We have a customer who runs crate-stacking stations in its own halls and pays for every repair. Each station needs four upright electric lift cylinders, the kind where a rod pushes out of a square body. Two are slow and two are fast, run from drives already in the cabinets: 48 V stepper drives (5 A a phase) and 230 V, 400 W servo drives. We'd sell them singly, but count on 300 sets of four a year. Stroke is 250 mm. The slow ones lift 100 kg at 50 mm/s, the fast ones 120 kg at 250 mm/s. The crate carriage has its own guides, so the rod only sees push and pull. A jam can put 5,000 N on it either way, and that mustn't break anything. The load has to stay up when the power goes.

Each cylinder sits on two rails with M6 threads, three per rail at 71 mm spacing, the two rows 100 mm apart. Between the rails there's 86 mm clear and 40 mm of depth. Above the rails we have 540 mm with the rod in, on a footprint of 125 x 200 mm, cable bends aside. In our range it's the 65 mm frame, which is the nominal width of the body. The carriage takes an M16 x 1.5 stud, 34 mm long. They stock 5 mm drop-in cylinder switches and want to use those. One fitter lifts it, so 9 kg at most. The halls are dry but full of cardboard dust.

They want a million full cycles before an overhaul, and a motor changed on the bench in half an hour without opening the greased part. Aim for €600 each in parts and labour, drives excluded. We've got our own turning, milling, sheet-metal, welding and printing, and regular suppliers for castings, mouldings, extrusions, forgings, heat treatment and plating.

---

## What the lift asks of the drive

The fast unit governs. Its 120 kg, about 1.8 kg of moving parts and an estimated 125 N of drag ask 121.8 x 9.81 + 125 = 1,320 N. At 250 mm/s that is 330 W, or 388 W at 85% efficiency, so the 400 W servo is just enough. The slow unit needs 1,124 N at 50 mm/s. The 5,000 N jam load is a limit of strength, not a load to drive.

## Getting 250 mm of stroke under 540 mm

| Choice | Taken | Rejected, and why |
|---|---|---|
| Motor position | beside the body, shaft down | in line: 487 mm plus a 167 mm servo is 654 mm, before any coupling |
| Link to the screw | toothed belt below the plate, in the gap between the rails | gears: idlers to bridge 92.5 mm, and a closed, greased case |
| Screw | ball screw, 16 x 5 | sliding screw at 40% efficiency: 2π x 1.27 x 0.4 / 0.005 = 638 N |
| Lead | 5 mm | 10 mm: 678 N from the same servo at 1:1 |

The servo drives 1:1 through 20-tooth pulleys: 3,000 rpm x 5 mm = 250 mm/s, and 2π x 1.27 x 0.85 / 0.005 = 1,356 N. The stepper gives about 1 N m at 900 rpm. Through pulleys of 16 and 24 teeth that is 1,602 N at 50 mm/s. Both pairs use the same 57-tooth belt, with centres of 92.5 and 92.3 mm, so one base plate serves both motors. This holds down cost and the customer's spares.

The belt is set with a 120 N pull. The servo's own peak of 3.82 N m would pull 3.82 / 0.0159 = 240 N and leave the slack strand loose, so the servo drive's torque limit is set to 1.7 N m. That is 107 N at the belt and 1,816 N at the rod, 496 N of it to accelerate. On the way down it stops the 7 J of a full load at full speed in 7 / (2,136 - 1,195) = 0.0074 m, half the spare travel at one end.

## Thrust into the rails, not along the barrel

Two 7201 angular contact bearings stand back to back in a block on the base plate. Push on the rod goes through the screw and bearings into a steel retainer with four M4 screws. Pull goes to a shoulder in the block, which presses on the barrel's foot; four M5 foot screws, threaded into the barrel, hold both down to the plate. At 5,000 N:

- Stud neck, 13.7 mm: 5,000 / 147 mm² = 34 MPa.
- Rod's threaded foot, 30.7 over 25 mm: 5,000 / 249 mm² = 20 MPa.
- Screw's thread relief, 10.6 mm: 5,000 / 88 mm² = 57 MPa.
- Retainer screws: 1,250 / 8.78 mm² = 142 MPa each.
- Foot screws: 1,250 / 14.2 mm² = 88 MPa each.

## Guiding the rod and stopping the nut from turning

The 65 mm square barrel has a 50 mm bore. The piston runs in it on two PTFE bands, and the 35 mm rod in a dry PTFE-lined bush. Block and cap sit in registers at the barrel's ends with 0.03 mm of play, less than the bands' 0.1 mm, so the nut is kept from side load.

Two acetal keys run in grooves of the bore. At the stepper's holding torque the screw sees 4.5 N m, or about 85 N on each key.

## Overrun, power loss and grease

Travel is 280 mm between polyurethane buffers, 15 mm spare at each end. A steel stop on the screw's tip keeps the nut on its thread when the cap is off.

A ball screw runs back under load, so each motor has a 1.5 N m brake. Without counting friction it holds 2π x 1.5 / 0.005 = 1,885 N on a servo unit and 2,827 N on a stepper unit.

The grease nipple faces the motor at 182 mm above the plate, over the servo's top at 167 mm. With the rod out by 130 mm it feeds the ball nut through a hollow stud.

## Pieces and how they are made

At 1,200 cylinders a year only the barrel earns a die, because its slots, grooves and screw ports run its full length. Casting tools for the other aluminium pieces would still leave their bores and faces to machine.

| Piece | Material | Process | What this asks of the shape |
|---|---|---|---|
| Barrel | 6063-T6 | extruded, drawn, ends milled, registers bored, anodised | one constant section |
| Base plate, bearing block, front cap, belt housing | 6061-T6 | milled, black anodised | cuts from two sides |
| Piston | 6061-T6 | turned, pockets milled | nut seat and rod thread in one chucking |
| Centring ring (steppers) | 6061-T6 | turned from tube | plain ring |
| Rod | C45 hollow bar, chromed as sold | ends turned | full diameter left untouched |
| Rod end, tip stop, bearing retainer | C45 | turned, then milled or drilled, blackened | round, with flats or holes |
| Bearing spacer | C45 | turned, hardened, ground | plain sleeve for the lip seal |
| Buffers | TPU, 95 Shore A | turned from tube | snap bead |
| Guide keys | acetal | milled | flat block |
| Steady ring | acetal | turned | plain ring |
| Grease inlet | brass | turned, broached | through hexagon |
| Nut plate | S235 | laser-cut, tapped, blackened | flat U |
| Lid | 5052-H32 | laser-cut, countersunk, anodised | flat sheet |

Bought parts are motors with brake and encoder, ball screw and nut, bearings, locknut, pulleys, locking bush, belt, rod bush, bands, magnet ring, seals, circlip, nipple with washer, breather and screws.

## Switches and cables

Each barrel face has two T-slots, 5.2 mm at the mouth, for the stocked switches. A magnet ring on the piston trips them. The motors stand still, so no cable flexes with the rod.

## Assembly, and a motor change on the bench

1. Bearings, retainer and rear buffer go into the block.
2. Piston, keys, tip stop, rod and rod end are built onto the screw and nut. The screw goes through the bearings and gets its spacer and locknut.
3. The barrel slides over the piston. Plate and block are bolted to it, then the cap goes on over the rod.
4. Screw pulley, belt housing, nut plate, motor, belt and lid follow.

For a repair the fitter props the carriage, frees the stud and the cables, undoes six M6 screws and takes the unit to the bench. Six M3 screws free the lid. With its screws loosened the motor slides in, and the belt comes off the screw pulley, which has no flanges. With its four screws out, the motor then lifts out with its own pulley through a 40 mm opening. The barrel stays shut.

## Check against the brief

| Target | Verdict |
|---|---|
| 250 mm stroke | met, within 280 mm of travel |
| 120 kg at 250 mm/s | to be tested; 97% of rated thrust with the drag only estimated, and only 496 N of peak thrust is left to accelerate |
| 100 kg at 50 mm/s | to be tested; 70% of thrust if the stepper gives 1 N m at 900 rpm |
| 5,000 N either way | to be tested; the sections above see 142 MPa at most in the screws (class 8.8 yields at 640 MPa, preload aside) and 57 MPa elsewhere (plain C45 yields at about 300 MPa); the static ratings of bearings and ball nut need confirming, and the base plate's bending between the rails has to be worked out |
| Load stays up without power | met at standstill, 1,885 N against 1,195 N at worst; catching a moving load is to be tested; missed if the belt breaks |
| Existing drives | met on ratings: 48 V, 5 A stepper; 230 V, 400 W servo with the drive's torque limit at 1.7 N m; whether the drives read these encoders and switch the 24 V brakes has to be asked of the customer |
| Rail threads | met: six 6.6 mm holes, 100 x 71 mm spacing |
| Gap between rails, 86 x 40 mm | met, 78 x 27 mm |
| 540 mm above the rails | met, 487 mm |
| Footprint 125 x 200 mm | met, 112 x 179 mm with the servo's cable boxes |
| 65 mm frame | met; barrel 65 mm, end pieces 66 mm |
| M16 x 1.5 stud, 34 mm | met, drawn 34 mm long with a 3 mm relief at its foot |
| 5 mm switches | fit met, 5.2 mm slot mouth; switching by the magnet ring is to be tested |
| 9 kg | met on estimate, 7.25 kg (6.5 to 8) |
| Cardboard dust | to be tested; the cylinder has a wiper, O-rings and a breather, the belt space is covered but not sealed |
| A million cycles | to be tested; the ball screw alone gives (7,600 / 1,320)³ = 191 million turns, or 1.9 million cycles |
| Half-hour motor change | to be timed |
| €600 | not shown, parts and labour must be costed before release; served by shared pieces, one die, chromed bar as sold and no casting tools |

Weak spots, all still open:

- The brake holds through the belt. If the belt breaks, the load comes down, so nobody may work under it unpropped. Before release the screw itself needs a second spring-applied brake that also closes when the belt fails. That need is missed. The brake must hold at least 1,195 x 0.005 / 2π = 0.95 N m; its place within the 53 mm of height left, the way it senses a broken belt and its price have to be worked out.
- A runaway of about 7 J is estimated to hit the buffers at 6 kN, above the jam load. The rear one squeezes about 3.8 mm, and at 4 mm the nut's screw heads reach the block. Its bulge towards the screw and the screw heads also needs a test. Before release the squeeze and the parts that carry the 6 kN have to be worked out, and the rear buffer made taller if the heads can touch.
- The belt is set with a 120 N pull, 60 N a strand. On the stepper units the holding torque pulls 3 / 0.0127 = 236 N, so in a jam the slack strand goes loose. Tooth jump must be tested on both kinds of unit, as a run of jumps would let the load drop. On the stepper units the need for a taut belt is missed. Before release their pull must go above 236 N, if the motor's shaft can take that, or the drive's current must come down by about half, to 1.5 N m. The shaft's permitted side load has to be found, or a trial has to show that the motor still gives the 0.7 N m it needs at 900 rpm.
- The nut gets grease only with the rod out by 130 mm, so the service instructions must have the fitter stop it there.

The model doesn't have two of these changes yet: the second brake on the screw, and a higher belt pull or lower holding torque on the stepper units.

design.py (build123d, millimetres) builds the pieces and their assembly, and ends with product, the parts list, where each made piece names the folder of its shop programs. Its other words: bodies: what moves as one, the first standing still; joins: how the copies of a body hold; joints: a tree, each at 0 in the pose drawn; stops: copies that meet at the end of a range; couples: gears, screws, belts and cables; cables: drawn only; order: each copy with the way it comes from, and how far; show: about six seconds of the product at work; stands: false if it is held, hung or bolted down; mounted: what a wall, door or bench holds; yearly: how many are made in a year; spec: the ratings, loads, sizes and flows of such a product; drives: what moves each axis; tools: tool points with their payload; unit: two parts of one bought reducer or screw. Part 1 of 2:

FILE: design.py
"""A set of four folded-back electric cylinders, 65 mm frame, 250 mm stroke: two with steppers, two with servos.

A belt under the base plate turns a ball screw in the barrel; its nut pushes piston and rod.
Names that end in _Z are heights above the top of the base plate, with the rod parked on its rear buffer.
"""

import math

from build123d import *


# ---- The set
STATIONS = [(0, 0), (144, 0), (295, -10), (445, -22)]  # where the four screw axes stand
ROD_CLOCKING = [135, -35, 155, 155]  # where each rod's set screw comes to point
ALL, STEPPERS, SERVOS = (0, 1, 2, 3), (0, 1), (2, 3)
STROKE = 250  # what the barrel has room for
OVERRUN = 15  # spare travel between each buffer and the working stroke
TRAVEL = STROKE + 2 * OVERRUN
EDGE = 0.5  # broken edges and lead-ins
LEAD_IN = 1  # on spigots and threads
SLIP = 0.05  # play of a pilot
BREAK = 0.3  # edges of small pieces
CLEAR = {3: 3.4, 4: 4.5, 5: 5.5, 6: 6.6}  # clearance holes
PITCH = {3: 0.5, 4: 0.7, 5: 0.8, 6: 1, 10: 1.5}
TAP_DRILL = {3: 2.5, 4: 3.3, 5: 4.2, 6: 5, 10: 8.5}
CAP_HEAD = {3: (5.5, 2.5), 4: (7, 3), 5: (8.5, 4)}  # ISO 4762: head, key
HEAD_BORE = {3: 6, 4: 7.5, 5: 9}
SUNK_HEAD = 2.24  # ISO 10642: head over thread diameter
FINE = 1.5  # pitch of the rod's three threads
RELIEF = 3  # width of their run-out grooves

# ---- Barrel
BARREL_W, BARREL_L, BARREL_R = 65, 373, 5
BORE = 50  # a cylinder profile, drawn after extrusion to H11 in bore and guide grooves
REGISTER_D, REGISTER_L = 50.5, 12  # H7 in both ends, true to the bore, for the spigots; a ramp leads on into the bore
TIE_PITCH, TIE_M = 55, 5  # the four corner screws
TIE_TAP = 12
SLOT_PITCH, SLOT_MOUTH = 40, 5.2  # two T-slots in each face, for drop-in cylinder switches 5 wide such as Festo SMT-8M
SLOT_W, SLOT_LIP, SLOT_DEPTH, SLOT_R = 6.5, 1.3, 4.8, 0.3
GROOVE_W, GROOVE_FLOOR, GROOVE_ANGLES = 10.2, 28, (-90, 90)  # guide grooves in the bore, behind nipple and breather
NIPPLE_Z, NIPPLE_M, NIPPLE_THREAD = 182, 6, 5.5  # DIN 71412 A; it feeds the ball nut with the rod out by 130, elsewhere the guide groove
BREATHER_Z, BREATHER_M, BREATHER_THREAD = 50, 5, 4  # in the back face
FITTING_AF, FITTING_H = 7, 3
WASHER_D, WASHER_T = 16, 1.5  # under the nipple

# ---- Bearing block and front cap
END_W, END_R = 66, 5.5
BLOCK_H, CAP_H, CAP_EDGE = 32, 15, 0.4
BOSS_D, BOSS_H = 50, 5
CAP_SINK = 8  # depth of the counterbores
SPIGOT_D, BLOCK_SPIGOT, CAP_SPIGOT = REGISTER_D - 0.03, 6, 11  # g7: less play than the piston's bands have
ORING_D, ORING_CORD = 58, 2  # face seals at both barrel ends
ORING_GROOVE_W, ORING_GROOVE_H = 2.6, 1.5
CAP_Z = BLOCK_H + BARREL_L
ROD_SIZE, ROD_PLAY = 35, 0.08  # the mean play of an f7 rod in the fitted bush
BUSH_D, BUSH_BORE, BUSH_L, BUSH_PRESS = 39, ROD_SIZE + ROD_PLAY / 2, 20, 0.04  # ISO 3547 wrapped bush, PTFE-lined, runs dry
ROD_WAY = 36  # the cap's bore between bush and wiper
WIPER_MOUTH = 39
WIPER_D, WIPER_H, WIPER_LIP = 43, 5, 1.5  # groove for a 35 x 43 rod wiper, whose lip ends level with the boss
# Buffers of polyurethane, 95 Shore A. A runaway with full speed and payload (7 J) squeezes the front one 2.3 and the rear one 3.8, at 6 kN.
# At 4 the nut's screw heads land on the block; the rod's set screw is then still outside the wiper.
FRONT_SEAT_D, FRONT_BUFFER_BORE, FRONT_BUFFER_H = 45, 38, 9
REAR_SEAT_D, REAR_BUFFER_BORE, REAR_BUFFER_H = 28, 18, 12  # the nut lands on it, inside the ring of its screw heads
SEAT_H, BUFFER_PLAY, BEAD, BEAD_H, UNDERCUT, UNDERCUT_H = 3, 0.1, 0.8, 1.4, 1, 1.5  # a bead snaps into each seat; over its diameter
THROAT_D, RING_RELIEF = REAR_BUFFER_BORE, 1  # the block's web carries the whole rear buffer, and stands clear of the inner ring
BUSH_Z = CAP_Z - CAP_SPIGOT + SEAT_H
WIPER_Z = CAP_Z + CAP_H + BOSS_H - WIPER_LIP - WIPER_H
REAR_BUFFER_Z = BLOCK_H + BLOCK_SPIGOT - SEAT_H

# ---- Fixed bearing: two 7201 back to back
JOURNAL, BEARING_D, BEARING_W = 12, 32, 10
INNER_RING_D, OUTER_RING_BORE, BALL_D, BALLS = 18.4, 26, 5.5, 10
BEARING_Z = 10
SHOULDER_Z = BEARING_Z + 2 * BEARING_W
RETAINER_D, RETAINER_H, RETAINER_NOSE, RETAINER_PILOT = 50, 9.5, 2.5, 2
RETAINER_ROOM, RETAINER_DEPTH = 50.5, 8  # its recess in the block; the flange stays 0.5 off the floor, so that the nose clamps
RETAINER_PCD, RETAINER_M, RETAINER_SINK, RETAINER_TAP = 40, 4, 4.5, 8
RETAINER_THROAT, RETAINER_RECESS_D, RETAINER_RECESS = 22, 27, 1.5
SEAL_D, SEAL_W, SEAL_SEAT = 26, 7, 8  # lip seal 16 x 26 x 7
SPACER_D, SPACER_L = 16, 11
LOCKNUT_AF, LOCKNUT_D, LOCKNUT_H, LOCKNUT_PITCH, LOCKNUT_PAD = 19, 24, 8, 1, 1.5
LOCKNUT_Z = BEARING_Z - SPACER_L - LOCKNUT_H

# ---- Ball screw 16 x 5 with a three-circuit flanged nut, its M6 oil hole in a flat of the flange
SCREW_D, LEAD, SCREW_L = 16, 5, 348  # a lead of thread is left when the front buffer is squeezed
JOURNAL_L, JOURNAL_THREAD = 39.5, 9.5
DRIVE_END_D, DRIVE_END_L, DRIVE_END_KEY = 10, 17.5, 5  # a hexagon socket holds the screw while locknut and tip stop are tightened
TIP_M, TIP_L = 10, 14
NUT_D, NUT_L, NUT_FLANGE_D, NUT_FLANGE_H, NUT_AF, NUT_PCD, NUT_M = 28, 42, 48, 10, 40, 38, 5
NUT_ANGLES = (0, 45, 135, 180, 225, 315)
NUT_Z = REAR_BUFFER_Z + REAR_BUFFER_H
OIL_WAY, INLET_D, INLET_GAP = 3, 9.6, 0.15  # the grease inlet reaches from the oil hole to the groove's floor, and covers the nipple's port there
INLET_H = GROOVE_FLOOR - INLET_GAP - NUT_AF / 2
INLET_NECK_D, INLET_NECK_L = 4.7, 1.6
STOP_Z = SHOULDER_Z + SCREW_L
STOP_D, STOP_H, STOP_AF, STOP_HUB, STOP_L = 23, 4, 19, 16, 17
CLIP_AT, CLIP_GROOVE_D, CLIP_GROOVE_W, CLIP_T = 14, 15.2, 1.1, 1  # DIN 471 16 x 1
STEADY_D, STEADY_BORE, STEADY_L = 24.6, 16.2, 9.8

# ---- Piston
PISTON_Z = NUT_Z + NUT_FLANGE_H
PISTON_D, PISTON_L, PISTON_TAP = 49, 51, 11.5
PISTON_SEAT, PISTON_NECK, PISTON_NECK_D = 33, 5, 33.4  # the rod's end face seats at PISTON_SEAT
BAND_W, BAND_ROOT, BAND_D, BANDS_AT = 5.6, 47, 49.9, (2.5, 43)  # guide tape 5.6 x 1.5
MAGNET_W, MAGNET_ROOT, MAGNET_D, MAGNET_AT = 4.5, 41, 48.8, 15.5
KEY_W, KEY_L, KEY_R, KEY_H, KEY_AT, KEY_FLOOR = 10, 16, 3, 7.2, 29.5, 20.5
KEY_M, KEY_SINK, KEY_PLAY = 3, 3.5, 0.04
GRUB_M = 4

# ---- Rod and rod end
ROD_D = BUSH_BORE - ROD_PLAY  # hollow piston-rod bar 35 f7, ground and hard chromed as sold
ROD_Z, ROD_TOP_Z, ROD_EDGE = PISTON_Z + PISTON_SEAT, 437, 0.4
ROD_L = ROD_TOP_Z - ROD_Z
ROD_BORE = 25
ROD_FOOT_M, ROD_FOOT_L, ROD_NECK_D = 33, 18.5, 30.7
ROD_HEAD_M, ROD_MOUTH_D, ROD_MOUTH_L, ROD_HEAD_L = 27, 27.5, 11, 28
ROD_GRUB_AT, ROD_GRUB_L, ROD_GRUB_SINK = 5.5, 5, 4.6  # below the rod's top; the screw ends 0.7 under the chrome
COLLAR_D, COLLAR_H, COLLAR_AF = 34.8, 8, 32
STUD_M, STUD_L, STUD_NECK_D = 16, 34, 13.7  # M16 x 1.5 of ISO 15552
PLUG_PILOT_L, PLUG_NECK_D, PLUG_L = 3.2, 23.5, 23  # the rod end's plug

# ---- Belt drive, HTD 5M: 1:1 on the servos, 1.5:1 on the steppers, the same belt on both
BELT_PITCH, BELT_TEETH, BELT_W, BELT_BACK, BELT_LAND = 5, 57, 15, 1.17, 0.57
BELT_TOOTH = [(0.58, 1.94), (1.07, 1.6), (1.44, 0.97), (1.8, 0)]  # half a tooth: along the belt, depth below the land
STEPPER_TEETH, SERVO_TEETH = (16, 24), (20, 20)  # on the motor, on the screw
PULLEY_FACE, PULLEY_FLANGE_H = 17, 1.5
PULLEY_GROOVE_W, PULLEY_GROOVE_H = 3.2, 2.16
STEPPER_FLANGES_D, STEPPER_HUB_D, SERVO_FLANGES_D, SERVO_HUB_D, PULLEY_HUB_L = 28, 17, 36, 27, 6.5
PULLEY_L = PULLEY_FACE + 2 * PULLEY_FLANGE_H
BELT_Z = -20
CENTRES = (BELT_TEETH - SERVO_TEETH[0]) * BELT_PITCH / 2
STEPPER_CENTRES = CENTRES - ((STEPPER_TEETH[1] - STEPPER_TEETH[0]) * BELT_PITCH / math.pi) ** 2 / (8 * CENTRES)
CONE_D, CONE_L, CONE_PCD, CONE_Z, CONE_GRIP = 20, 13, 15, -26, 0.04  # locking bush 10 x 20, drawn tightened

# ---- Base plate
PLATE_W, PLATE_BACK, PLATE_FRONT, PLATE_T = 112, 42, -129, 8
PLATE_MID = (PLATE_BACK + PLATE_FRONT) / 2
MOUNT_ACROSS, MOUNT_ALONG, MOUNT_M = 100, 71, 6
HOUSING_ACROSS, HOUSING_ALONG, HOUSING_M = 68, 159, 4
MOTOR_SLOT_PITCH, MOTOR_SLOT_TRAVEL, MOTOR_M = 49.8, 9, 5  # takes both motors' screw patterns
TIE_SINK, PILOT_SEAT, OPENING_D = 5.3, 2.5, 40
MOTOR_SEAT_D, MOTOR_SEAT_H, MOTOR_IN, MOTOR_OUT = 50.2, 3.2, 3, 1  # the motor slides in and out to tension the belt
RING_H = 3  # a centring ring fits the stepper's small pilot to that seat
NUT_PLATE_W, NUT_PLATE_L, NUT_PLATE_T, NUT_PLATE_R = 58, 59, 6, 4.5  # a steel U under the plate takes the four motor screws
NUT_PLATE_GAP, NUT_PLATE_GAP_R, NUT_PLATE_PLAY = 40, 12, 0.4  # pulley and belt lie between its legs

# ---- Belt housing and lid
HOUSING_W, HOUSING_BACK, HOUSING_FRONT, HOUSING_H, HOUSING_R = 78, 41, -114.5, 24, 4
EAR_FRONT, EAR_T = -128.5, 4
CHAMBER_W, CHAMBER_BACK, CHAMBER_FRONT, CHAMBER_R = 50, 24, -112, 10
TRACK_W, TRACK_H = NUT_PLATE_W + NUT_PLATE_PLAY, NUT_PLATE_T + NUT_PLATE_PLAY  # the nut plate slides in from the front and lies on ledges
TRACK_BACK = NUT_PLATE_L / 2 + MOTOR_IN - CENTRES  # against this end its holes lie under those of the motor, slid in
HOUSING_SINK = 5
LID_T, LID_M, LID_ROWS, LID_TAP = 3, 3, (24, -42, -108), 6.5
FLOOR = PLATE_T + HOUSING_H + LID_T  # the plate's top above the floor

# ---- Motors; each stands on its flange face with the shaft downward
FRAME, FRAME_R, SEAM = 60, 3, 0.4
FLUTE_EDGE, FLUTE_FLOOR = 18.5, (23, 20)  # the corners are fluted for the screw heads
STEPPER_L, STEPPER_SEAM, STEPPER_FLANGE, STEPPER_PITCH = 115, 73, 8.5, 50
STEPPER_APRON_W, STEPPER_APRON_FOOT, STEPPER_APRON_T = 37, 69, 1
STEPPER_LID_SCREWS, STEPPER_BRAKE_EXIT, STEPPER_LEAD_EXIT = (25, 86), 90, 64
STEPPER_PILOT, STEPPER_SHAFT, STEPPER_SHAFT_L, STEPPER_FLAT = (36, 1.5), 8, 24, 0.5
STEPPER_STACK, STEPPER_BORE, STEPPER_POLES, STEPPER_BEARING = (16, 58), 36, 8, (22, 7)
STEPPER_BEARINGS_AT, STEPPER_ENCODER_AT, STEPPER_BRAKE_AT = (0, 66), 73, 85
SERVO_L, SERVO_SEAM, SERVO_FLANGE, SERVO_PCD = 167, 131, 6.5, 70
SERVO_COVER_SCREW, SERVO_COVER_SINK = (26.5, 16), 4
SERVO_SHIELD_SCREW, SERVO_SCALLOP_R = (16.5, 27), 3.8  # the end shield's screws stand in scallops of the cover
ENCODER_BOX, POWER_BOX, POWER_LID = (20, 11, 145, 165), (26, 8, 78, 124), (22, 14, 72, 108)  # width, height off the face, from, to
BOX_EAR, BOX_SCREW_PITCH, ENCODER_SCREW_AT, POWER_SCREWS_AT = 3, 20, 155, (79, 102)
SERVO_PILOT, SERVO_SHAFT, SERVO_SHAFT_L = (50, 3), 14, 30
SERVO_KEY_W, SERVO_KEY_L, SERVO_KEY_TOP, SERVO_KEY_SUNK = 5, 25, -4, 3  # DIN 6885 A
SERVO_STACK, SERVO_BORE, SERVO_POLES, SERVO_BEARING = (22, 76), 28, 12, (32, 9)
SERVO_BEARINGS_AT, SERVO_BRAKE_AT, SERVO_ENCODER_AT = (0, 122), 94, 131
MOTOR_ROOM, COIL_D, COIL_END, AIR_GAP, COVER_WALL = 52, 48, 5, 0.3, 2
BRAKE_D, BRAKE_L, BRAKE_DISC_AT, BRAKE_DISC_T = 48, 28, 4, 3
ENCODER_D, ENCODER_DISC_D, ENCODER_POST, BOARD_T = 44, 30, 5, 1.6
LEAD_D, ENCODER_CABLE_D, POWER_CABLE_D = 1.6, 4.5, 6
ENCODER_PLUG, POWER_PLUG = (19, 11, 26, 16), (14, 10, 16, 8)  # width, height, body, nose
PLUG_CLAMP_L, PLUG_SCREW_PITCH, PLUG_SCREW_D, PLUG_WINDOW = 8, 11, 4, (7, 15, 2.5)  # the encoder plug's cable clamp; length, width and depth of its window

# ---- Patterns
TIE_HOLES = [(x * TIE_PITCH / 2, y * TIE_PITCH / 2) for x, y in ((1, 1), (-1, 1), (-1, -1), (1, -1))]
MOUNT_HOLES = [(x * MOUNT_ACROSS / 2, PLATE_MID + y * MOUNT_ALONG) for x in (-1, 1) for y in (-x, 0, x)]
HOUSING_BACK_HOLES = [(x * HOUSING_ACROSS / 2, PLATE_MID + HOUSING_ALONG / 2) for x in (-1, 1)]
HOUSING_EAR_HOLES = [(x * HOUSING_ACROSS / 2, PLATE_MID - HOUSING_ALONG / 2) for x in (1, -1)]
LID_HOLES = [(x * HOUSING_ACROSS / 2, y) for x in (-1, 1) for y in LID_ROWS[::-x]]
MOTOR_SCREWS = [(x * MOTOR_SLOT_PITCH / 2, y * MOTOR_SLOT_PITCH / 2) for x, y in ((1, 1), (-1, 1), (-1, -1), (1, -1))]
MOTOR_SLOTS = [(x, y - CENTRES) for x, y in MOTOR_SCREWS]
MOTOR_SEAT_Y = (MOTOR_IN - MOTOR_OUT) / 2 - CENTRES
UP = (Align.CENTER, Align.CENTER, Align.MIN)
DOWN = (Align.CENTER, Align.CENTER, Align.MAX)


def on_circle(d, angles):
    return [(d / 2 * math.cos(math.radians(a)), d / 2 * math.sin(math.radians(a))) for a in angles]


DIAGONALS = (45, 135, 225, 315)
RETAINER_HOLES = on_circle(RETAINER_PCD, (0, 90, 180, 270))
NUT_HOLES = on_circle(NUT_PCD, NUT_ANGLES)
STEPPER_HOLES = on_circle(STEPPER_PITCH * math.sqrt(2), DIAGONALS)
SERVO_HOLES = on_circle(SERVO_PCD, DIAGONALS)


def four_sides(corners):
    """One side of a square outline, repeated round the axis."""
    out = []
    for _ in range(4):
        out += corners
        corners = [(-y, x, r) for x, y, r in corners]
    return out


def box_corners(width, front, back, r):
    return [(-width / 2, front, r), (width / 2, front, r), (width / 2, back, r), (-width / 2, back, r)]


def sensor_slot(x):
    face = -BARREL_W / 2
    flank = [(SLOT_MOUTH / 2, face), (SLOT_MOUTH / 2, face + SLOT_LIP), (SLOT_W / 2, face + SLOT_LIP), (SLOT_W / 2, face + SLOT_DEPTH)]
    return [(x - u, y, SLOT_R) for u, y in flank] + [(x + u, y, SLOT_R) for u, y in flank[::-1]]


# Outlines as corners (x, y, radius), counter-clockwise
BARREL_OUTLINE = four_sides([(-BARREL_W / 2, -BARREL_W / 2, BARREL_R), *sensor_slot(-SLOT_PITCH / 2), *sensor_slot(SLOT_PITCH / 2)])
END_OUTLINE = box_corners(END_W, -END_W / 2, END_W / 2, END_R)
PLATE_OUTLINE = box_corners(PLATE_W, PLATE_FRONT, PLATE_BACK, EDGE)
HOUSING_OUTLINE = box_corners(HOUSING_W, HOUSING_FRONT, HOUSING_BACK, HOUSING_R)
CHAMBER_OUTLINE = box_corners(CHAMBER_W, CHAMBER_FRONT, CHAMBER_BACK, CHAMBER_R)
EAR_OUTLINE = box_corners(HOUSING_W, EAR_FRONT, HOUSING_BACK, HOUSING_R)
TRACK_OUTLINE = box_corners(TRACK_W, EAR_FRONT - 2 * NUT_PLATE_R, TRACK_BACK, NUT_PLATE_R)
LEG = [(NUT_PLATE_W / 2, -NUT_PLATE_L / 2, NUT_PLATE_R), (NUT_PLATE_W / 2, NUT_PLATE_L / 2, NUT_PLATE_R), (NUT_PLATE_GAP / 2, NUT_PLATE_L / 2, 2), (NUT_PLATE_GAP / 2, -NUT_PLATE_GAP / 2, NUT_PLATE_GAP_R)]
NUT_PLATE_OUTLINE = LEG + [(-x, y, r) for x, y, r in LEG[::-1]]
MOTOR_OUTLINE = four_sides([(FRAME / 2, FLUTE_EDGE, 0), (*FLUTE_FLOOR, 0), (*FLUTE_FLOOR[::-1], 0), (FLUTE_EDGE, FRAME / 2, 0)])
FLANGE_OUTLINE = box_corners(FRAME, -FRAME / 2, FRAME / 2, FRAME_R)


def outline(corners, z=0):
    """A flat sketch through corners, each with its radius, at height z."""
    with BuildSketch(Plane.XY.offset(z)) as sketch:
        Polygon(*[(x, y) for x, y, _ in corners], align=None)
        for radius in {r for _, _, r in corners if r}:
            fillet([sketch.vertices().sort_by_distance((x, y, 0))[0] for x, y, r in corners if r == radius], radius)
    return sketch.sketch


def half_section(*points):
    """A sketch through (diameter, z) points, to revolve about z."""
    with BuildSketch(Plane.XZ) as sketch:
        Polygon(*[(d / 2, z) for d, z in points], align=None)
    return sketch.sketch


def annulus(outer, inner, z=0):
    with BuildSketch(Plane.XY.offset(z)) as sketch:
        Circle(outer / 2)
        Circle(inner / 2, mode=Mode.SUBTRACT)
    return sketch.sketch


def rim(builder, d, z):
    """The round edges of diameter d about the z axis, at height z."""
    circles = builder.edges().filter_by(GeomType.CIRCLE)
    return [e for e in circles if abs(2 * e.radius - d) < 0.001 and (e.arc_center - Vector(0, 0, z)).length < 0.001]


def tapped_hole(m, thread):
    """The room of a blind tapped hole that goes down from z = 0: thread, drilled run-out and drill point."""
    core, drilled = TAP_DRILL[m], thread + 2 * PITCH[m]
    with BuildPart() as hole:
        revolve(half_section((0, 0), (0, -drilled - 0.3 * core), (core, -drilled), (core, -thread), (m, -thread), (m, 0)), Axis.Z)
    return hole.part


def from_below(points, z):
    """Places on a face that looks down."""
    return [Location((x, y, z), (180, 0, 0)) for x, y in points]


def radial(angle, r, z):
    """A place at radius r whose z axis points outward."""
    return Rot(0, 0, angle) * Location((r, 0, z), (0, 90, 0))


def on_front(x, y, z):
    """A place whose z axis points to -y."""
    return Location((x, y, z), (90, 0, 0))


# ======== Made pieces ========


def make_base_plate():
    with BuildPart() as plate:
        extrude(outline(PLATE_OUTLINE), -PLATE_T)
        with Locations(*MOUNT_HOLES):
            Hole(CLEAR[MOUNT_M] / 2)
        with Locations(*HOUSING_BACK_HOLES, *HOUSING_EAR_HOLES):
            Hole(HOUSING_M / 2)
        with Locations(*from_below(TIE_HOLES, -PLATE_T)):
            CounterBoreHole(CLEAR[TIE_M] / 2, HEAD_BORE[TIE_M] / 2, TIE_SINK)
        CounterBoreHole(OPENING_D / 2, RETAINER_D / 2, PILOT_SEAT)  # the retainer's flange centres the block here
        chamfer(rim(plate, RETAINER_D, 0), EDGE)
        for width, depth in ((MOTOR_SEAT_D, MOTOR_SEAT_H), (OPENING_D, PLATE_T)):  # motor pilot, and the way for its pulley
            with BuildSketch():
                with Locations((0, MOTOR_SEAT_Y)):
                    SlotCenterToCenter(MOTOR_IN + MOTOR_OUT, width, rotation=90)
            extrude(amount=-depth, mode=Mode.SUBTRACT)
        with BuildSketch():  # tensioning slots
            with Locations(*MOTOR_SLOTS):
                SlotCenterToCenter(MOTOR_SLOT_TRAVEL, CLEAR[MOTOR_M], rotation=90)
        extrude(amount=-PLATE_T, mode=Mode.SUBTRACT)
    return plate.part


def make_nut_plate():
    with BuildPart() as plate:
        extrude(outline(NUT_PLATE_OUTLINE), NUT_PLATE_T)
        with Locations(*[(x, y, NUT_PLATE_T) for x, y in MOTOR_SCREWS]):
            Hole(MOTOR_M / 2)
    return plate.part


def oring_groove(z):
    middle = ORING_D + ORING_CORD
    return annulus(middle + ORING_GROOVE_W, middle - ORING_GROOVE_W, z)


def make_bearing_block():
    top = BLOCK_H + BLOCK_SPIGOT
    with BuildPart() as block:
        extrude(outline(END_OUTLINE), BLOCK_H)
        with Locations((0, 0, BLOCK_H)):
            Cylinder(SPIGOT_D / 2, BLOCK_SPIGOT, align=UP)
        chamfer(rim(block, SPIGOT_D, top), LEAD_IN)
        extrude(oring_groove(BLOCK_H), -ORING_GROOVE_H, mode=Mode.SUBTRACT)
        Cylinder(RETAINER_ROOM / 2, RETAINER_DEPTH, align=UP, mode=Mode.SUBTRACT)
        Cylinder(BEARING_D / 2, SHOULDER_Z, align=UP, mode=Mode.SUBTRACT)  # H7, for two 7201
        Cylinder(OUTER_RING_BORE / 2, SHOULDER_Z + RING_RELIEF, align=UP, mode=Mode.SUBTRACT)
        with Locations((0, 0, top)):
            CounterBoreHole(THROAT_D / 2, REAR_SEAT_D / 2, SEAT_H)
        extrude(annulus(REAR_SEAT_D + UNDERCUT, THROAT_D, top - SEAT_H), UNDERCUT_H, mode=Mode.SUBTRACT)
        chamfer(rim(block, RETAINER_ROOM, 0) + rim(block, BEARING_D, RETAINER_DEPTH) + rim(block, REAR_SEAT_D, top), EDGE)
        with Locations(*TIE_HOLES):
            Hole(CLEAR[TIE_M] / 2)
        with Locations(*from_below(RETAINER_HOLES, RETAINER_DEPTH)):
            add(tapped_hole(RETAINER_M, RETAINER_TAP), mode=Mode.SUBTRACT)
    return block.part


def barrel_section():
    """The extruded section: sensor slots outside, a bore with two guide grooves, four screw ports."""
    with BuildSketch() as section:
        add(outline(BARREL_OUTLINE))
        Circle(BORE / 2, mode=Mode.SUBTRACT)
        RectangleRounded(GROOVE_W, 2 * GROOVE_FLOOR, SLOT_R, mode=Mode.SUBTRACT)
        with Locations(*TIE_HOLES):
            Circle(TAP_DRILL[TIE_M] / 2, mode=Mode.SUBTRACT)
    return section.sketch


def barrel_mouth():
    """The room that is cut into one end, below z = 0: entry cone, register and ramp, and flared flanks on the guide grooves."""
    with BuildPart() as mouth:
        revolve(half_section((0, 0), (0, -REGISTER_L - LEAD_IN), (BORE, -REGISTER_L - LEAD_IN), (REGISTER_D, -REGISTER_L), (REGISTER_D, -LEAD_IN), (REGISTER_D + 2 * LEAD_IN, 0)), Axis.Z)
        with BuildSketch(Plane.XZ):
            Trapezoid(GROOVE_W + 2 * LEAD_IN, 2 * LEAD_IN, 45, rotation=180, align=(Align.CENTER, Align.MIN))
        extrude(amount=GROOVE_FLOOR, both=True)
    return mouth.part


def make_barrel():
    with BuildPart() as barrel:
        extrude(barrel_section(), BARREL_L)
        with Locations((0, 0, BARREL_L), *from_below([(0, 0)], 0)):
            add(barrel_mouth(), mode=Mode.SUBTRACT)
        with Locations(*[(x, y, BARREL_L) for x, y in TIE_HOLES], *from_below(TIE_HOLES, 0)):
            Cylinder(TIE_M / 2, TIE_TAP, align=DOWN, mode=Mode.SUBTRACT)
        for angle, m, z in zip(GROOVE_ANGLES, (NIPPLE_M, BREATHER_M), (NIPPLE_Z, BREATHER_Z)):
            with Locations(radial(angle, 0, z - BLOCK_H)):
                Cylinder(m / 2, BARREL_W, align=UP, mode=Mode.SUBTRACT)
    return barrel.part


def make_front_cap():
    top = CAP_H + BOSS_H
    with BuildPart() as cap:
        extrude(outline(END_OUTLINE), CAP_H)
        chamfer(cap.edges().group_by(Axis.Z)[-1], CAP_EDGE)
        with Locations((0, 0, CAP_H)):
            Cylinder(BOSS_D / 2, BOSS_H, align=UP)
        Cylinder(SPIGOT_D / 2, CAP_SPIGOT, align=DOWN)
        chamfer(rim(cap, SPIGOT_D, -CAP_SPIGOT), LEAD_IN)
        extrude(oring_groove(0), ORING_GROOVE_H, mode=Mode.SUBTRACT)
        with Locations((0, 0, -CAP_SPIGOT)):
            Cylinder(FRONT_SEAT_D / 2, SEAT_H, align=UP, mode=Mode.SUBTRACT)
            Cylinder(BUSH_D / 2, SEAT_H + BUSH_L, align=UP, mode=Mode.SUBTRACT)  # H7
        extrude(annulus(FRONT_SEAT_D + UNDERCUT, ROD_WAY, SEAT_H - CAP_SPIGOT), -UNDERCUT_H, mode=Mode.SUBTRACT)
        with Locations((0, 0, top)):
            CounterBoreHole(ROD_WAY / 2, WIPER_MOUTH / 2, WIPER_LIP + WIPER_H)
        extrude(annulus(WIPER_D, ROD_WAY, top - WIPER_LIP), -WIPER_H, mode=Mode.SUBTRACT)
        chamfer(rim(cap, BOSS_D, top) + rim(cap, FRONT_SEAT_D, -CAP_SPIGOT) + rim(cap, BUSH_D, SEAT_H - CAP_SPIGOT), EDGE)
        with Locations(*[(x, y, CAP_H) for x, y in TIE_HOLES]):
            CounterBoreHole(CLEAR[TIE_M] / 2, HEAD_BORE[TIE_M] / 2, CAP_SINK)
    return cap.part


def chamfered_ring(outer, bore, length, edge=EDGE):
    with BuildPart() as ring:
        extrude(annulus(outer, bore), length)
        chamfer(ring.edges().filter_by(GeomType.CIRCLE), edge)
    return ring.part


def buffer_side(seat, height):
    """A buffer's outside as (diameter, z), from the bead's ledge up."""
    d = seat - BUFFER_PLAY
    return [(seat + BEAD, BEAD_H), (d, BEAD_H), (d, height - EDGE), (d - 2 * EDGE, height)]


def buffer_ring(seat, bore, height):
    with BuildPart() as ring:
        revolve(half_section((bore, 0), (seat + BEAD, 0), *buffer_side(seat, height), (bore, height)), Axis.Z)
        chamfer(rim(ring, seat + BEAD, 0) + rim(ring, bore, 0) + rim(ring, bore, height), EDGE)
    return ring.part


def make_front_buffer():
    return buffer_ring(FRONT_SEAT_D, FRONT_BUFFER_BORE, FRONT_BUFFER_H)


def make_rear_buffer():
    return buffer_ring(REAR_SEAT_D, REAR_BUFFER_BORE, REAR_BUFFER_H)


def make_centring_ring():
    return chamfered_ring(SERVO_PILOT[0], STEPPER_PILOT[0] + SLIP, RING_H, BREAK)


def make_grease_inlet():
    """A hollow stud; its hexagon socket runs through and is the way of the grease."""
    with BuildPart() as inlet:
        Cylinder(INLET_D / 2, INLET_H, align=UP)
        Cylinder(NIPPLE_M / 2, NIPPLE_THREAD, align=DOWN)  # M6
        extrude(annulus(INLET_D, INLET_NECK_D), -INLET_NECK_L, mode=Mode.SUBTRACT)
        chamfer(rim(inlet, NIPPLE_M, -NIPPLE_THREAD), EDGE)
        chamfer(rim(inlet, INLET_D, INLET_H), BREAK)
        extrude(socket(OIL_WAY, INLET_H), -INLET_H - NIPPLE_THREAD, mode=Mode.SUBTRACT)
    return inlet.part


def make_steady_ring():
    return chamfered_ring(STEADY_D, STEADY_BORE, STEADY_L)


def make_bearing_spacer():
    return chamfered_ring(SPACER_D, JOURNAL + SLIP, SPACER_L, BREAK)


def make_bearing_retainer():
    top = RETAINER_H + RETAINER_NOSE
    with BuildPart() as retainer:
        Cylinder((RETAINER_D - SLIP) / 2, RETAINER_H, align=UP)
        Cylinder((BEARING_D - SLIP) / 2, top, align=UP)  # the nose clamps the outer rings
        with Locations((0, 0, top)):
            CounterBoreHole(RETAINER_THROAT / 2, SEAL_D / 2, SEAL_SEAT)  # H8, for the lip seal
        Cylinder(RETAINER_RECESS_D / 2, RETAINER_RECESS, align=UP, mode=Mode.SUBTRACT)  # room for the locknut
        chamfer(rim(retainer, RETAINER_D - SLIP, 0) + rim(retainer, RETAINER_D - SLIP, RETAINER_H) + rim(retainer, BEARING_D - SLIP, top) + rim(retainer, SEAL_D, top), EDGE)
        with Locations(*from_below(RETAINER_HOLES, 0)):
            CounterBoreHole(CLEAR[RETAINER_M] / 2, HEAD_BORE[RETAINER_M] / 2, RETAINER_SINK)
    return retainer.part


def make_tip_stop():
    with BuildPart() as stop:
        Cylinder(STOP_D / 2, STOP_H, align=UP)
        Cylinder(STOP_HUB / 2, STOP_L, align=UP)
        Hole(TIP_M / 2)
        chamfer(rim(stop, STOP_HUB, STOP_L), EDGE)
        extrude(annulus(STOP_D, CLIP_GROOVE_D, CLIP_AT), CLIP_GROOVE_W, mode=Mode.SUBTRACT)
        Box(STOP_AF, 2 * STOP_D, STOP_L, align=UP, mode=Mode.INTERSECT)  # spanner flats
    return stop.part


def make_piston():
    with BuildPart() as piston:
        Cylinder(PISTON_D / 2, PISTON_L, align=UP)
        with Locations((0, 0, PISTON_L)):
            CounterBoreHole(NUT_D / 2, ROD_FOOT_M / 2, PISTON_L - PISTON_SEAT)  # H7 for the ball nut, M33 x 1.5 for the rod
        extrude(annulus(PISTON_NECK_D, NUT_D, PISTON_SEAT), PISTON_NECK, mode=Mode.SUBTRACT)
        chamfer(rim(piston, PISTON_D, 0) + rim(piston, PISTON_D, PISTON_L) + rim(piston, NUT_D, 0), EDGE)
        for z in BANDS_AT:
            extrude(annulus(BORE, BAND_ROOT, z), BAND_W, mode=Mode.SUBTRACT)
        extrude(annulus(BORE, MAGNET_ROOT, MAGNET_AT), MAGNET_W, mode=Mode.SUBTRACT)
        with Locations(*from_below(NUT_HOLES, 0)):
            add(tapped_hole(NUT_M, PISTON_TAP), mode=Mode.SUBTRACT)
        for angle in GROOVE_ANGLES:  # pockets for the guide keys
            with BuildSketch(Plane(radial(angle, KEY_FLOOR, KEY_AT))):
                RectangleRounded(KEY_L, KEY_W, KEY_R)
            extrude(amount=KEY_H, mode=Mode.SUBTRACT)
            with Locations(radial(angle, 0, KEY_AT)):
                Cylinder(KEY_M / 2, PISTON_D, align=UP, mode=Mode.SUBTRACT)
        with Locations(radial(0, 0, PISTON_SEAT + PISTON_NECK / 2)):
            Cylinder(GRUB_M / 2, PISTON_D, align=UP, mode=Mode.SUBTRACT)
    return piston.part


def make_guide_key():
    with BuildPart() as key:
        with BuildSketch():
            RectangleRounded(KEY_L - KEY_PLAY, KEY_W - KEY_PLAY, KEY_R)
        extrude(amount=KEY_H)
        chamfer(key.edges().group_by(Axis.Z)[-1], BREAK)
        with Locations((0, 0, KEY_H)):
            CounterBoreHole(CLEAR[KEY_M] / 2, HEAD_BORE[KEY_M] / 2, KEY_SINK)
    return key.part


def make_rod():
    with BuildPart() as rod:
        with Locations((0, 0, ROD_FOOT_L)):
            Cylinder(ROD_D / 2, ROD_L - ROD_FOOT_L, align=UP)
        Cylinder(ROD_NECK_D / 2, ROD_FOOT_L, align=UP)  # the piston's set screw bears on this nose
        with Locations((0, 0, PISTON_NECK)):
            Cylinder(ROD_FOOT_M / 2, ROD_FOOT_L - PISTON_NECK - RELIEF, align=UP)  # M33 x 1.5
        with Locations((0, 0, ROD_L)):
            CounterBoreHole(ROD_BORE / 2, ROD_HEAD_M / 2, ROD_HEAD_L)  # M27 x 1.5
            Cylinder(ROD_MOUTH_D / 2, ROD_MOUTH_L, align=DOWN, mode=Mode.SUBTRACT)
        extrude(annulus(ROD_MOUTH_D, ROD_BORE, ROD_L - ROD_HEAD_L), RELIEF, mode=Mode.SUBTRACT)
        revolve(half_section((ROD_NECK_D, PISTON_NECK), (ROD_FOOT_M, PISTON_NECK), (ROD_FOOT_M, PISTON_NECK + (ROD_FOOT_M - ROD_NECK_D) / 2)), Axis.Z, mode=Mode.SUBTRACT)  # lead-in of the thread
        chamfer(rim(rod, ROD_D, ROD_L) + rim(rod, ROD_D, ROD_FOOT_L) + rim(rod, ROD_MOUTH_D, ROD_L) + rim(rod, ROD_BORE, 0), ROD_EDGE)
        with Locations(radial(0, ROD_D / 2, ROD_L - ROD_GRUB_AT)):
            CounterSinkHole(GRUB_M / 2, ROD_GRUB_SINK / 2, ROD_D / 2, 90)
    return rod.part


def make_rod_end():
    with BuildPart() as end:
        Cylinder(COLLAR_D / 2, COLLAR_H, align=UP)
        Cylinder(STUD_M / 2, COLLAR_H + STUD_L, align=UP)
        extrude(annulus(2 * STUD_M, STUD_NECK_D, COLLAR_H), RELIEF, mode=Mode.SUBTRACT)
        Cylinder((ROD_MOUTH_D - SLIP) / 2, PLUG_PILOT_L, align=DOWN)
        Cylinder(PLUG_NECK_D / 2, PLUG_L, align=DOWN)  # the rod's set screw bears on this neck
        with Locations((0, 0, -PLUG_L)):
            Cylinder(ROD_HEAD_M / 2, PLUG_L - ROD_MOUTH_L, align=UP)  # M27 x 1.5
        chamfer(rim(end, STUD_M, COLLAR_H + STUD_L) + rim(end, ROD_HEAD_M, -PLUG_L), LEAD_IN)
        chamfer(rim(end, COLLAR_D, COLLAR_H), EDGE)
        with Locations((COLLAR_AF, 0, 0), (-COLLAR_AF, 0, 0)):
            Box(COLLAR_AF, COLLAR_D, COLLAR_H, align=UP, mode=Mode.SUBTRACT)  # spanner flats
    return end.part


def make_belt_housing():
    with BuildPart() as housing:
        extrude(outline(HOUSING_OUTLINE), -HOUSING_H)
        extrude(outline(EAR_OUTLINE), -EAR_T)
        extrude(outline(TRACK_OUTLINE), -TRACK_H, mode=Mode.SUBTRACT)
        extrude(outline(CHAMBER_OUTLINE), -HOUSING_H, mode=Mode.SUBTRACT)
        with Locations(*from_below(HOUSING_BACK_HOLES, -HOUSING_H)):
            CounterBoreHole(CLEAR[HOUSING_M] / 2, HEAD_BORE[HOUSING_M] / 2, HOUSING_SINK)
        with Locations(*from_below(HOUSING_EAR_HOLES, -EAR_T)):
            CounterSinkHole(CLEAR[HOUSING_M] / 2, SUNK_HEAD * HOUSING_M / 2, EAR_T, 90)
        with Locations(*from_below(LID_HOLES, -HOUSING_H)):
            add(tapped_hole(LID_M, LID_TAP), mode=Mode.SUBTRACT)
    return housing.part


def make_lid():
    with BuildPart() as lid:
        extrude(outline(HOUSING_OUTLINE), LID_T)
        with Locations(*from_below(LID_HOLES, 0)):
            CounterSinkHole(CLEAR[LID_M] / 2, SUNK_HEAD * LID_M / 2, LID_T, 90)
    return lid.part


# ======== Bought pieces: screw, bearings and belt drive ========


def make_ball_screw():
    end = JOURNAL_L + DRIVE_END_L
    with BuildPart() as screw:
        Cylinder(SCREW_D / 2, SCREW_L, align=UP)  # the ball track, at its major diameter
        Cylinder(TIP_M / 2, SCREW_L + TIP_L, align=UP)
        Cylinder(JOURNAL / 2, JOURNAL_L, align=DOWN)
        Cylinder(DRIVE_END_D / 2, end, align=DOWN)
        extrude(annulus(SCREW_D, TIP_M - 1.4 * PITCH[TIP_M], SCREW_L), RELIEF, mode=Mode.SUBTRACT)
        extrude(annulus(SCREW_D, JOURNAL - 1.4 * LOCKNUT_PITCH, JOURNAL_THREAD - JOURNAL_L), 1.5 * LOCKNUT_PITCH, mode=Mode.SUBTRACT)
        chamfer(rim(screw, DRIVE_END_D, -end) + rim(screw, JOURNAL, -JOURNAL_L) + rim(screw, TIP_M, SCREW_L + TIP_L) + rim(screw, SCREW_D, SCREW_L), EDGE)
        extrude(socket(DRIVE_END_KEY, -end), DRIVE_END_KEY, mode=Mode.SUBTRACT)
    return screw.part


def make_ball_nut():
    with BuildPart() as nut:
        Cylinder(NUT_FLANGE_D / 2, NUT_FLANGE_H, align=UP)
        Box(NUT_FLANGE_D, NUT_AF, NUT_FLANGE_H, align=UP, mode=Mode.INTERSECT)
        with Locations(*NUT_HOLES):
            Hole(CLEAR[NUT_M] / 2)
        Cylinder(NUT_D / 2 - 0.01, NUT_L, align=UP)  # g6
        chamfer(nut.edges().group_by(Axis.Z)[-1], 0.8)
        Hole(SCREW_D / 2)  # balls and flush wipers as one solid with the nut
        with Locations(radial(-90, NUT_AF / 2, NUT_FLANGE_H / 2)):  # oil hole, through to the balls
            CounterBoreHole(OIL_WAY / 2, NIPPLE_M / 2, 8, NUT_AF / 2)
    return nut.part


def bearing_race():
    with BuildPart() as race:
        with Locations((0, 0, BEARING_W / 2)):
            Torus((JOURNAL + BEARING_D) / 4, BALL_D / 2 + 0.03)
    return race.part


def make_bearing_outer_ring():
    """The thick shoulder, its back, lies at the top."""
    with BuildPart() as ring:
        extrude(annulus(BEARING_D, OUTER_RING_BORE), BEARING_W)
        chamfer(rim(ring, BEARING_D, 0) + rim(ring, BEARING_D, BEARING_W), 0.3)
        Cylinder(OUTER_RING_BORE / 2 + 0.6, BEARING_W / 2, align=UP, mode=Mode.SUBTRACT)
        add(bearing_race(), mode=Mode.SUBTRACT)
    return ring.part


def make_bearing_balls():
    middle = (JOURNAL + BEARING_D) / 2
    with BuildPart() as balls:
        extrude(annulus(middle + 1.5, middle - 1.5, BEARING_W / 2), 1, both=True)  # cage
        with Locations((0, 0, BEARING_W / 2)):
            with PolarLocations(middle / 2, BALLS):
                Sphere(BALL_D / 2)
    return balls.part


def make_bearing_inner_ring():
    with BuildPart() as ring:
        extrude(annulus(INNER_RING_D, JOURNAL), BEARING_W)
        add(bearing_race(), mode=Mode.SUBTRACT)
    return ring.part


def make_lip_seal():
    d, w = SPACER_D, SEAL_W
    with BuildPart() as seal:
        revolve(half_section((d + 3, 0), (SEAL_D - 0.7, 0), (SEAL_D, 0.7), (SEAL_D, w), (SEAL_D - 2.6, w), (SEAL_D - 2.6, 2), (d + 4.2, 2), (d + 3.6, 3), (d + 5, 4.6), (d + 4.2, 6.6), (d + 3.2, 6.6), (d, 5), (d + 2.8, 2)), Axis.Z)
    return seal.part


def make_locknut():
    with BuildPart() as nut:
        Cylinder(LOCKNUT_D / 2, LOCKNUT_H, align=UP)
        Box(LOCKNUT_AF, LOCKNUT_AF, LOCKNUT_H, align=UP, mode=Mode.INTERSECT)
        Hole(JOURNAL / 2)
        with Locations(*[radial(a, 0, LOCKNUT_H / 2) for a in DIAGONALS[::2]]):
            Cylinder(GRUB_M / 2, LOCKNUT_D, align=UP, mode=Mode.SUBTRACT)
    return nut.part


def make_locknut_pads():
    with BuildPart() as pads:
        with Locations(*[radial(a, JOURNAL / 2, LOCKNUT_H / 2) for a in DIAGONALS[::2]]):
            Cylinder(TAP_DRILL[GRUB_M] / 2, LOCKNUT_PAD, align=UP)
    return pads.part


def make_locknut_grubs():
    with BuildPart() as grubs:
        with Locations(*[radial(a, JOURNAL / 2 + LOCKNUT_PAD + 4, LOCKNUT_H / 2) for a in DIAGONALS[::2]]):
            add(make_set_screw(GRUB_M, 4))
    return grubs.part


def pitch_radius(teeth):
    return teeth * BELT_PITCH / (2 * math.pi)


def pulley_teeth(count):
    with BuildSketch() as teeth:
        Circle(pitch_radius(count) - BELT_LAND)
        with PolarLocations(pitch_radius(count) - BELT_LAND, count):
            SlotOverall(2 * PULLEY_GROOVE_H, PULLEY_GROOVE_W, mode=Mode.SUBTRACT)
    return teeth.sketch


def make_screw_pulley(teeth):
    """It has no flanges: the belt is hooked over the motor's pulley and slid onto this one."""
    with BuildPart() as pulley:
        extrude(pulley_teeth(teeth), PULLEY_L / 2, both=True)
        Hole(CONE_D / 2)
        chamfer(rim(pulley, CONE_D, PULLEY_L / 2) + rim(pulley, CONE_D, -PULLEY_L / 2), EDGE)
    return pulley.part


def motor_pulley(teeth, flanges, hub, bore):
    """A flanged HTD 5M pulley, centred on z = 0, with its hub on top."""
    with BuildPart() as pulley:
        extrude(pulley_teeth(teeth), PULLEY_FACE / 2, both=True)
        with Locations((0, 0, PULLEY_FACE / 2), (0, 0, -PULLEY_L / 2)):
            Cylinder(flanges / 2, PULLEY_FLANGE_H, align=UP)
        with Locations((0, 0, PULLEY_L / 2)):
            Cylinder(hub / 2, PULLEY_HUB_L, align=UP)
        with Locations(*[radial(a, 0, (PULLEY_L + PULLEY_HUB_L) / 2) for a in (0, 90)]):
            Cylinder(GRUB_M / 2, hub, align=UP, mode=Mode.SUBTRACT)
        Hole(bore / 2)
        chamfer(rim(pulley, bore, PULLEY_L / 2 + PULLEY_HUB_L), EDGE)
    return pulley.part


def make_stepper_pulley():
    return motor_pulley(STEPPER_TEETH[0], STEPPER_FLANGES_D, STEPPER_HUB_D, STEPPER_SHAFT)


def make_servo_pulley():
    with BuildPart() as pulley:
        add(motor_pulley(SERVO_TEETH[0], SERVO_FLANGES_D, SERVO_HUB_D, SERVO_SHAFT))
        Box(SERVO_SHAFT / 2 + 2.3, SERVO_KEY_W, 3 * PULLEY_L, align=(Align.MIN, Align.CENTER, Align.CENTER), mode=Mode.SUBTRACT)  # DIN 6885 keyway
    return pulley.part


def make_belt(teeth, centres):
    """The screw is at the origin, the motor on -y."""
    small, large = map(pitch_radius, teeth)
    length, lean = BELT_TEETH * BELT_PITCH, math.asin((large - small) / centres)
    leaves = large * (math.pi / 2 + lean)
    meets = leaves + centres * math.cos(lean)

    def along(s, h):
        """The point s along the pitch line from behind the screw, and h outside it."""
        if s > length / 2:
            x, y = along(length - s, h)
            return -x, y
        run = min(max(s, leaves), meets) - leaves
        a = math.pi / 2 - min(s, leaves) / large - max(s - meets, 0) / small
        r = large - run * math.tan(lean) + h
        return r * math.cos(a), r * math.sin(a) - run / math.cos(lean)

    tooth = [(-u, depth) for u, depth in BELT_TOOTH[::-1]] + BELT_TOOTH
    inside = [along((k + 0.5) * BELT_PITCH + u, -BELT_LAND - depth) for k in range(BELT_TEETH) for u, depth in tooth]
    back = [along(s, BELT_BACK) for s in (length - leaves, 0, leaves, meets, length / 2, length - meets)]
    with BuildPart() as belt:
        with BuildSketch():
            with BuildLine():
                ThreePointArc(*back[:3])
                Line(back[2], back[3])
                ThreePointArc(*back[3:])
                Line(back[5], back[0])
            make_face()
            Polygon(*inside[::-1], align=None, mode=Mode.SUBTRACT)
        extrude(amount=BELT_W / 2, both=True)
    return belt.part


def make_locking_bush():
    """Two slit cones that four screws draw together: it shrinks on the shaft and swells in the pulley."""
    with BuildPart() as bush:  # cones and screws as one solid
        extrude(annulus(CONE_D + CONE_GRIP, DRIVE_END_D - CONE_GRIP), CONE_L)
        extrude(annulus(CONE_D + 1, CONE_D - 1, 4), 1, mode=Mode.SUBTRACT)
        Box(CONE_D, 1, CONE_L, align=(Align.MIN, Align.CENTER, Align.MIN), mode=Mode.SUBTRACT)
        with Locations(*from_below(on_circle(CONE_PCD, DIAGONALS), 0)):
            add(screw_head(4.5, 2.5, 2))
    return bush.part


# ======== Bought pieces: seals, guides and fittings ========


def make_oring():
    with BuildPart() as ring:
        Torus((ORING_D + ORING_CORD) / 2, ORING_CORD / 2)
    return ring.part


def make_rod_bush():
    with BuildPart() as bush:
        add(chamfered_ring(BUSH_D + BUSH_PRESS, BUSH_BORE, BUSH_L))
        Box(0.4, BUSH_D, BUSH_L, align=(Align.CENTER, Align.MAX, Align.MIN), mode=Mode.SUBTRACT)  # the joint
    return bush.part


def make_wiper():
    heel, top = ROD_SIZE + 1.4, WIPER_H + WIPER_LIP
    with BuildPart() as wiper:
        revolve(half_section((heel, 0), (WIPER_D, 0), (WIPER_D, WIPER_H), (WIPER_MOUTH, WIPER_H), (WIPER_MOUTH - 0.2, top - 1), (heel, top), (ROD_D - 0.3, top), (ROD_D - 0.3, top - 0.8), (heel, WIPER_H - 0.5)), Axis.Z)
    return wiper.part


def split_ring(outer, bore, width, gap):
    with BuildPart() as ring:
        extrude(annulus(outer, bore), width)
        Box(outer, gap, width, align=(Align.MIN, Align.CENTER, Align.MIN), mode=Mode.SUBTRACT)
    return ring.part


def make_guide_band():
    return split_ring(BAND_D, BAND_ROOT, BAND_W - 0.1, 2)


def make_magnet_ring():
    return split_ring(MAGNET_D, MAGNET_ROOT, MAGNET_W - 0.1, 0.5)


def make_circlip():
    inner = CLIP_GROOVE_D / 2
    with BuildPart() as clip:
        with BuildSketch():
            with Locations((0, 0.45)):
                Circle(inner + 1.75)
            with Locations((0, -0.6 * inner)):
                Rectangle(10.1, inner, align=(Align.CENTER, Align.MAX))  # lugs
            Circle(inner + 3.7, mode=Mode.INTERSECT)
            Circle(inner, mode=Mode.SUBTRACT)
            Rectangle(3.3, 2 * inner, align=(Align.CENTER, Align.MAX), mode=Mode.SUBTRACT)
            with Locations((-3.35, -9), (3.35, -9)):
                Circle(0.85, mode=Mode.SUBTRACT)  # for the pliers
        extrude(amount=CLIP_T)
    return clip.part


def fitting_body(m, thread, across, height):
    """A hexagon on z = 0 with a short thread below it."""
    with BuildPart() as body:
        Cylinder(m / 2, thread, align=DOWN)
        chamfer(body.edges().group_by(Axis.Z)[0], EDGE)
        with BuildSketch():
            RegularPolygon(across / 2, 6, major_radius=False)
        extrude(amount=height)
        Hole(1.25)
    return body.part


def make_grease_nipple():
    with BuildPart() as nipple:
        add(fitting_body(NIPPLE_M, NIPPLE_THREAD, FITTING_AF, FITTING_H))
        with Locations((0, 0, FITTING_H)):  # DIN 71412 head, shut by its ball
            add(revolve(half_section((0, 0), (6, 0), (4.9, 1.4), (4.9, 2.8), (6.5, 3.8), (6.5, 4.9), (3.2, 7.5), (2, 7.5), (2, 7), (0, 7.4)), Axis.Z, mode=Mode.PRIVATE))
    return nipple.part


def make_nipple_washer():
    with BuildPart() as washer:
        extrude(annulus(WASHER_D, NIPPLE_M + 0.4), WASHER_T)
        chamfer(rim(washer, WASHER_D, WASHER_T), EDGE)
    return washer.part


def make_breather():
    with BuildPart() as breather:
        add(fitting_body(BREATHER_M, BREATHER_THREAD, 8, FITTING_H))
        with Locations((0, 0, FITTING_H)):
            Cylinder(3.25, 1.5, align=UP)  # sintered disc
    return breather.part

# ======== Bought pieces: fasteners ========


def socket(across, z):
    with BuildSketch(Plane.XY.offset(z)) as sketch:
        RegularPolygon(across / 2, 6, major_radius=False)
    return sketch.sketch


def screw_head(d, height, key):
    with BuildPart() as head:
        Cylinder(d / 2, height, align=UP)
        chamfer(head.edges().group_by(Axis.Z)[-1], 0.05 * d)
        extrude(socket(key, height), -0.55 * height, mode=Mode.SUBTRACT)
    return head.part


def make_cap_screw(m, length):
    with BuildPart() as screw:
        Cylinder(m / 2, length, align=DOWN)
        chamfer(screw.edges().group_by(Axis.Z)[0], 0.12 * m)
        add(screw_head(CAP_HEAD[m][0], m, CAP_HEAD[m][1]))
    return screw.part


def make_sunk_screw(m, length):
    head = SUNK_HEAD * m
    with BuildPart() as screw:
        revolve(half_section((0, 0), (0, -length), (0.8 * m, -length), (m, 0.1 * m - length), (m, (m - head) / 2), (head, 0)), Axis.Z)
        extrude(socket((m + 1) / 2, 0), -0.44 * m, mode=Mode.SUBTRACT)
    return screw.part


def make_set_screw(m, length):
    with BuildPart() as screw:
        Cylinder(m / 2, length, align=DOWN)
        chamfer(screw.edges().group_by(Axis.Z)[0], 0.12 * m)
        extrude(socket(m / 2, 0), -0.39 * length, mode=Mode.SUBTRACT)
    return screw.part


# ======== Bought pieces: the motors ========


def motor_length(corners, foot, top):
    """A length of a motor's body, with the seams at its ends."""
    with BuildPart() as body:
        extrude(outline(corners, foot), top - foot)
        ends = body.edges().group_by(Axis.Z)
        chamfer(ends[0] + ends[-1], SEAM)
    return body.part


def motor_frame(flange, seam, holes, pilot, shaft, bearing, bearings_at):
    """Flange, body and both end shields, with the room for the stator and the bearing seats."""
    with BuildPart() as frame:
        add(motor_length(FLANGE_OUTLINE, 0, flange))
        extrude(outline(MOTOR_OUTLINE, flange), seam - flange)
        chamfer(frame.edges().group_by(Axis.Z)[-1], SEAM)
        Cylinder(pilot[0] / 2, pilot[1], align=DOWN)
        with Locations(*holes):
            Hole(CLEAR[MOTOR_M] / 2)
        with Locations((0, 0, bearing[1])):
            Cylinder(MOTOR_ROOM / 2, bearings_at[1] - bearing[1], align=UP, mode=Mode.SUBTRACT)
        Cylinder(bearing[0] / 2, seam, align=UP, mode=Mode.SUBTRACT)
        Hole(shaft / 2 + 0.1)
    return frame.part


def coil_slots(bore, poles, z):
    with BuildSketch(Plane.XY.offset(z)) as slots:
        add(annulus(COIL_D, bore + 3))
        with PolarLocations(0, poles):
            Rectangle(COIL_D, 0.45 * math.pi * bore / poles, align=(Align.MIN, Align.CENTER), mode=Mode.SUBTRACT)
    return slots.sketch


def motor_stator(stack, bore, poles):
    with BuildPart() as stator:
        extrude(annulus(MOTOR_ROOM, bore, stack[0]), stack[1] - stack[0])
        extrude(coil_slots(bore, poles, stack[0]), stack[1] - stack[0], mode=Mode.SUBTRACT)
    return stator.part


def motor_winding(stack, bore, poles):
    with BuildPart() as winding:
        extrude(coil_slots(bore, poles, stack[0]), stack[1] - stack[0])
        for z in (stack[0] - COIL_END, stack[1]):  # end turns
            extrude(annulus(COIL_D, bore + 3, z), COIL_END)
    return winding.part


def motor_bearings(shaft, bearing, bearings_at):
    with BuildPart() as pair:
        for z in bearings_at:
            extrude(annulus(bearing[0], shaft + SLIP, z), bearing[1])
    return pair.part


def motor_brake(shaft, z):
    """Friction plate, room for the disc, armature and coil housing of a spring-applied brake."""
    with BuildPart() as brake:
        extrude(annulus(BRAKE_D, shaft + 2, z), BRAKE_L)
        extrude(annulus(BRAKE_D - 6, shaft, z + BRAKE_DISC_AT - 0.1), BRAKE_DISC_T + 0.2, mode=Mode.SUBTRACT)
    return brake.part


def encoder_board(shaft, z):
    """The board on three posts, with the read head that looks down on the rotor's code disc."""
    with BuildPart() as board:
        extrude(annulus(ENCODER_D, shaft + 2, z + ENCODER_POST), BOARD_T)
        with Locations((0, 0, z)):
            with PolarLocations(ENCODER_D / 2 - 3, 3, start_angle=90):
                Cylinder(2, ENCODER_POST, align=UP)
        with Locations((0, -ENCODER_DISC_D / 2 + 2, z + ENCODER_POST)):
            Box(8, 6, 1.5, align=DOWN)
        with Locations((0, -ENCODER_D / 2 + 5, z + ENCODER_POST + BOARD_T)):
            Box(14, 4, 3, align=UP)  # socket of the encoder leads
    return board.part


def motor_rotor(shaft, out, top, stack, bore, brake_at, encoder_at):
    with BuildPart() as rotor:
        with Locations((0, 0, -out)):
            Cylinder(shaft / 2, out + top, align=UP)
        chamfer(rotor.edges().group_by(Axis.Z)[0], EDGE)
        extrude(annulus(bore - 2 * AIR_GAP, shaft, stack[0]), stack[1] - stack[0])  # magnets
        extrude(annulus(BRAKE_D - 8, shaft, brake_at + BRAKE_DISC_AT), BRAKE_DISC_T)
        extrude(annulus(ENCODER_DISC_D, shaft, encoder_at + 2), 1)  # code disc
    return rotor.part


def pan_head(d=5):
    with BuildPart() as head:
        Cylinder(d / 2, 1.8, align=UP)
        fillet(head.edges().group_by(Axis.Z)[-1], 1)
        with Locations((0, 0, 1.8), Location((0, 0, 1.8), (0, 0, 90))):
            Box(2.6, 0.6, 2, mode=Mode.SUBTRACT)  # cross recess
    return head.part


def make_stepper_frame():
    with BuildPart() as frame:
        add(motor_frame(STEPPER_FLANGE, STEPPER_SEAM, STEPPER_HOLES, STEPPER_PILOT, STEPPER_SHAFT, STEPPER_BEARING, STEPPER_BEARINGS_AT))
        with Locations(on_front(0, -FRAME / 2, STEPPER_LEAD_EXIT)):
            Hole(4.5, FRAME / 4)  # way of the leads
    return frame.part


def make_stepper_cover():
    with BuildPart() as cover:
        add(motor_length(MOTOR_OUTLINE, STEPPER_SEAM, STEPPER_L))
        with Locations((0, -FRAME / 2, STEPPER_APRON_FOOT)):
            Box(STEPPER_APRON_W, STEPPER_APRON_T, STEPPER_L - STEPPER_APRON_FOOT - SEAM, align=(Align.CENTER, Align.MAX, Align.MIN))
        with Locations((0, 0, STEPPER_SEAM)):
            Cylinder(MOTOR_ROOM / 2, STEPPER_L - STEPPER_SEAM - COVER_WALL, align=UP, mode=Mode.SUBTRACT)
        with Locations(on_front(0, -FRAME / 2 - STEPPER_APRON_T, STEPPER_BRAKE_EXIT)):
            Hole(2.5, FRAME / 4)  # way of the brake leads
    return cover.part


def make_stepper_screws():
    across, z = STEPPER_LID_SCREWS
    with BuildPart() as screws:
        with Locations(*[on_front(x * across / 2, -FRAME / 2 - STEPPER_APRON_T, z) for x in (-1, 1)]):
            add(pan_head())
    return screws.part
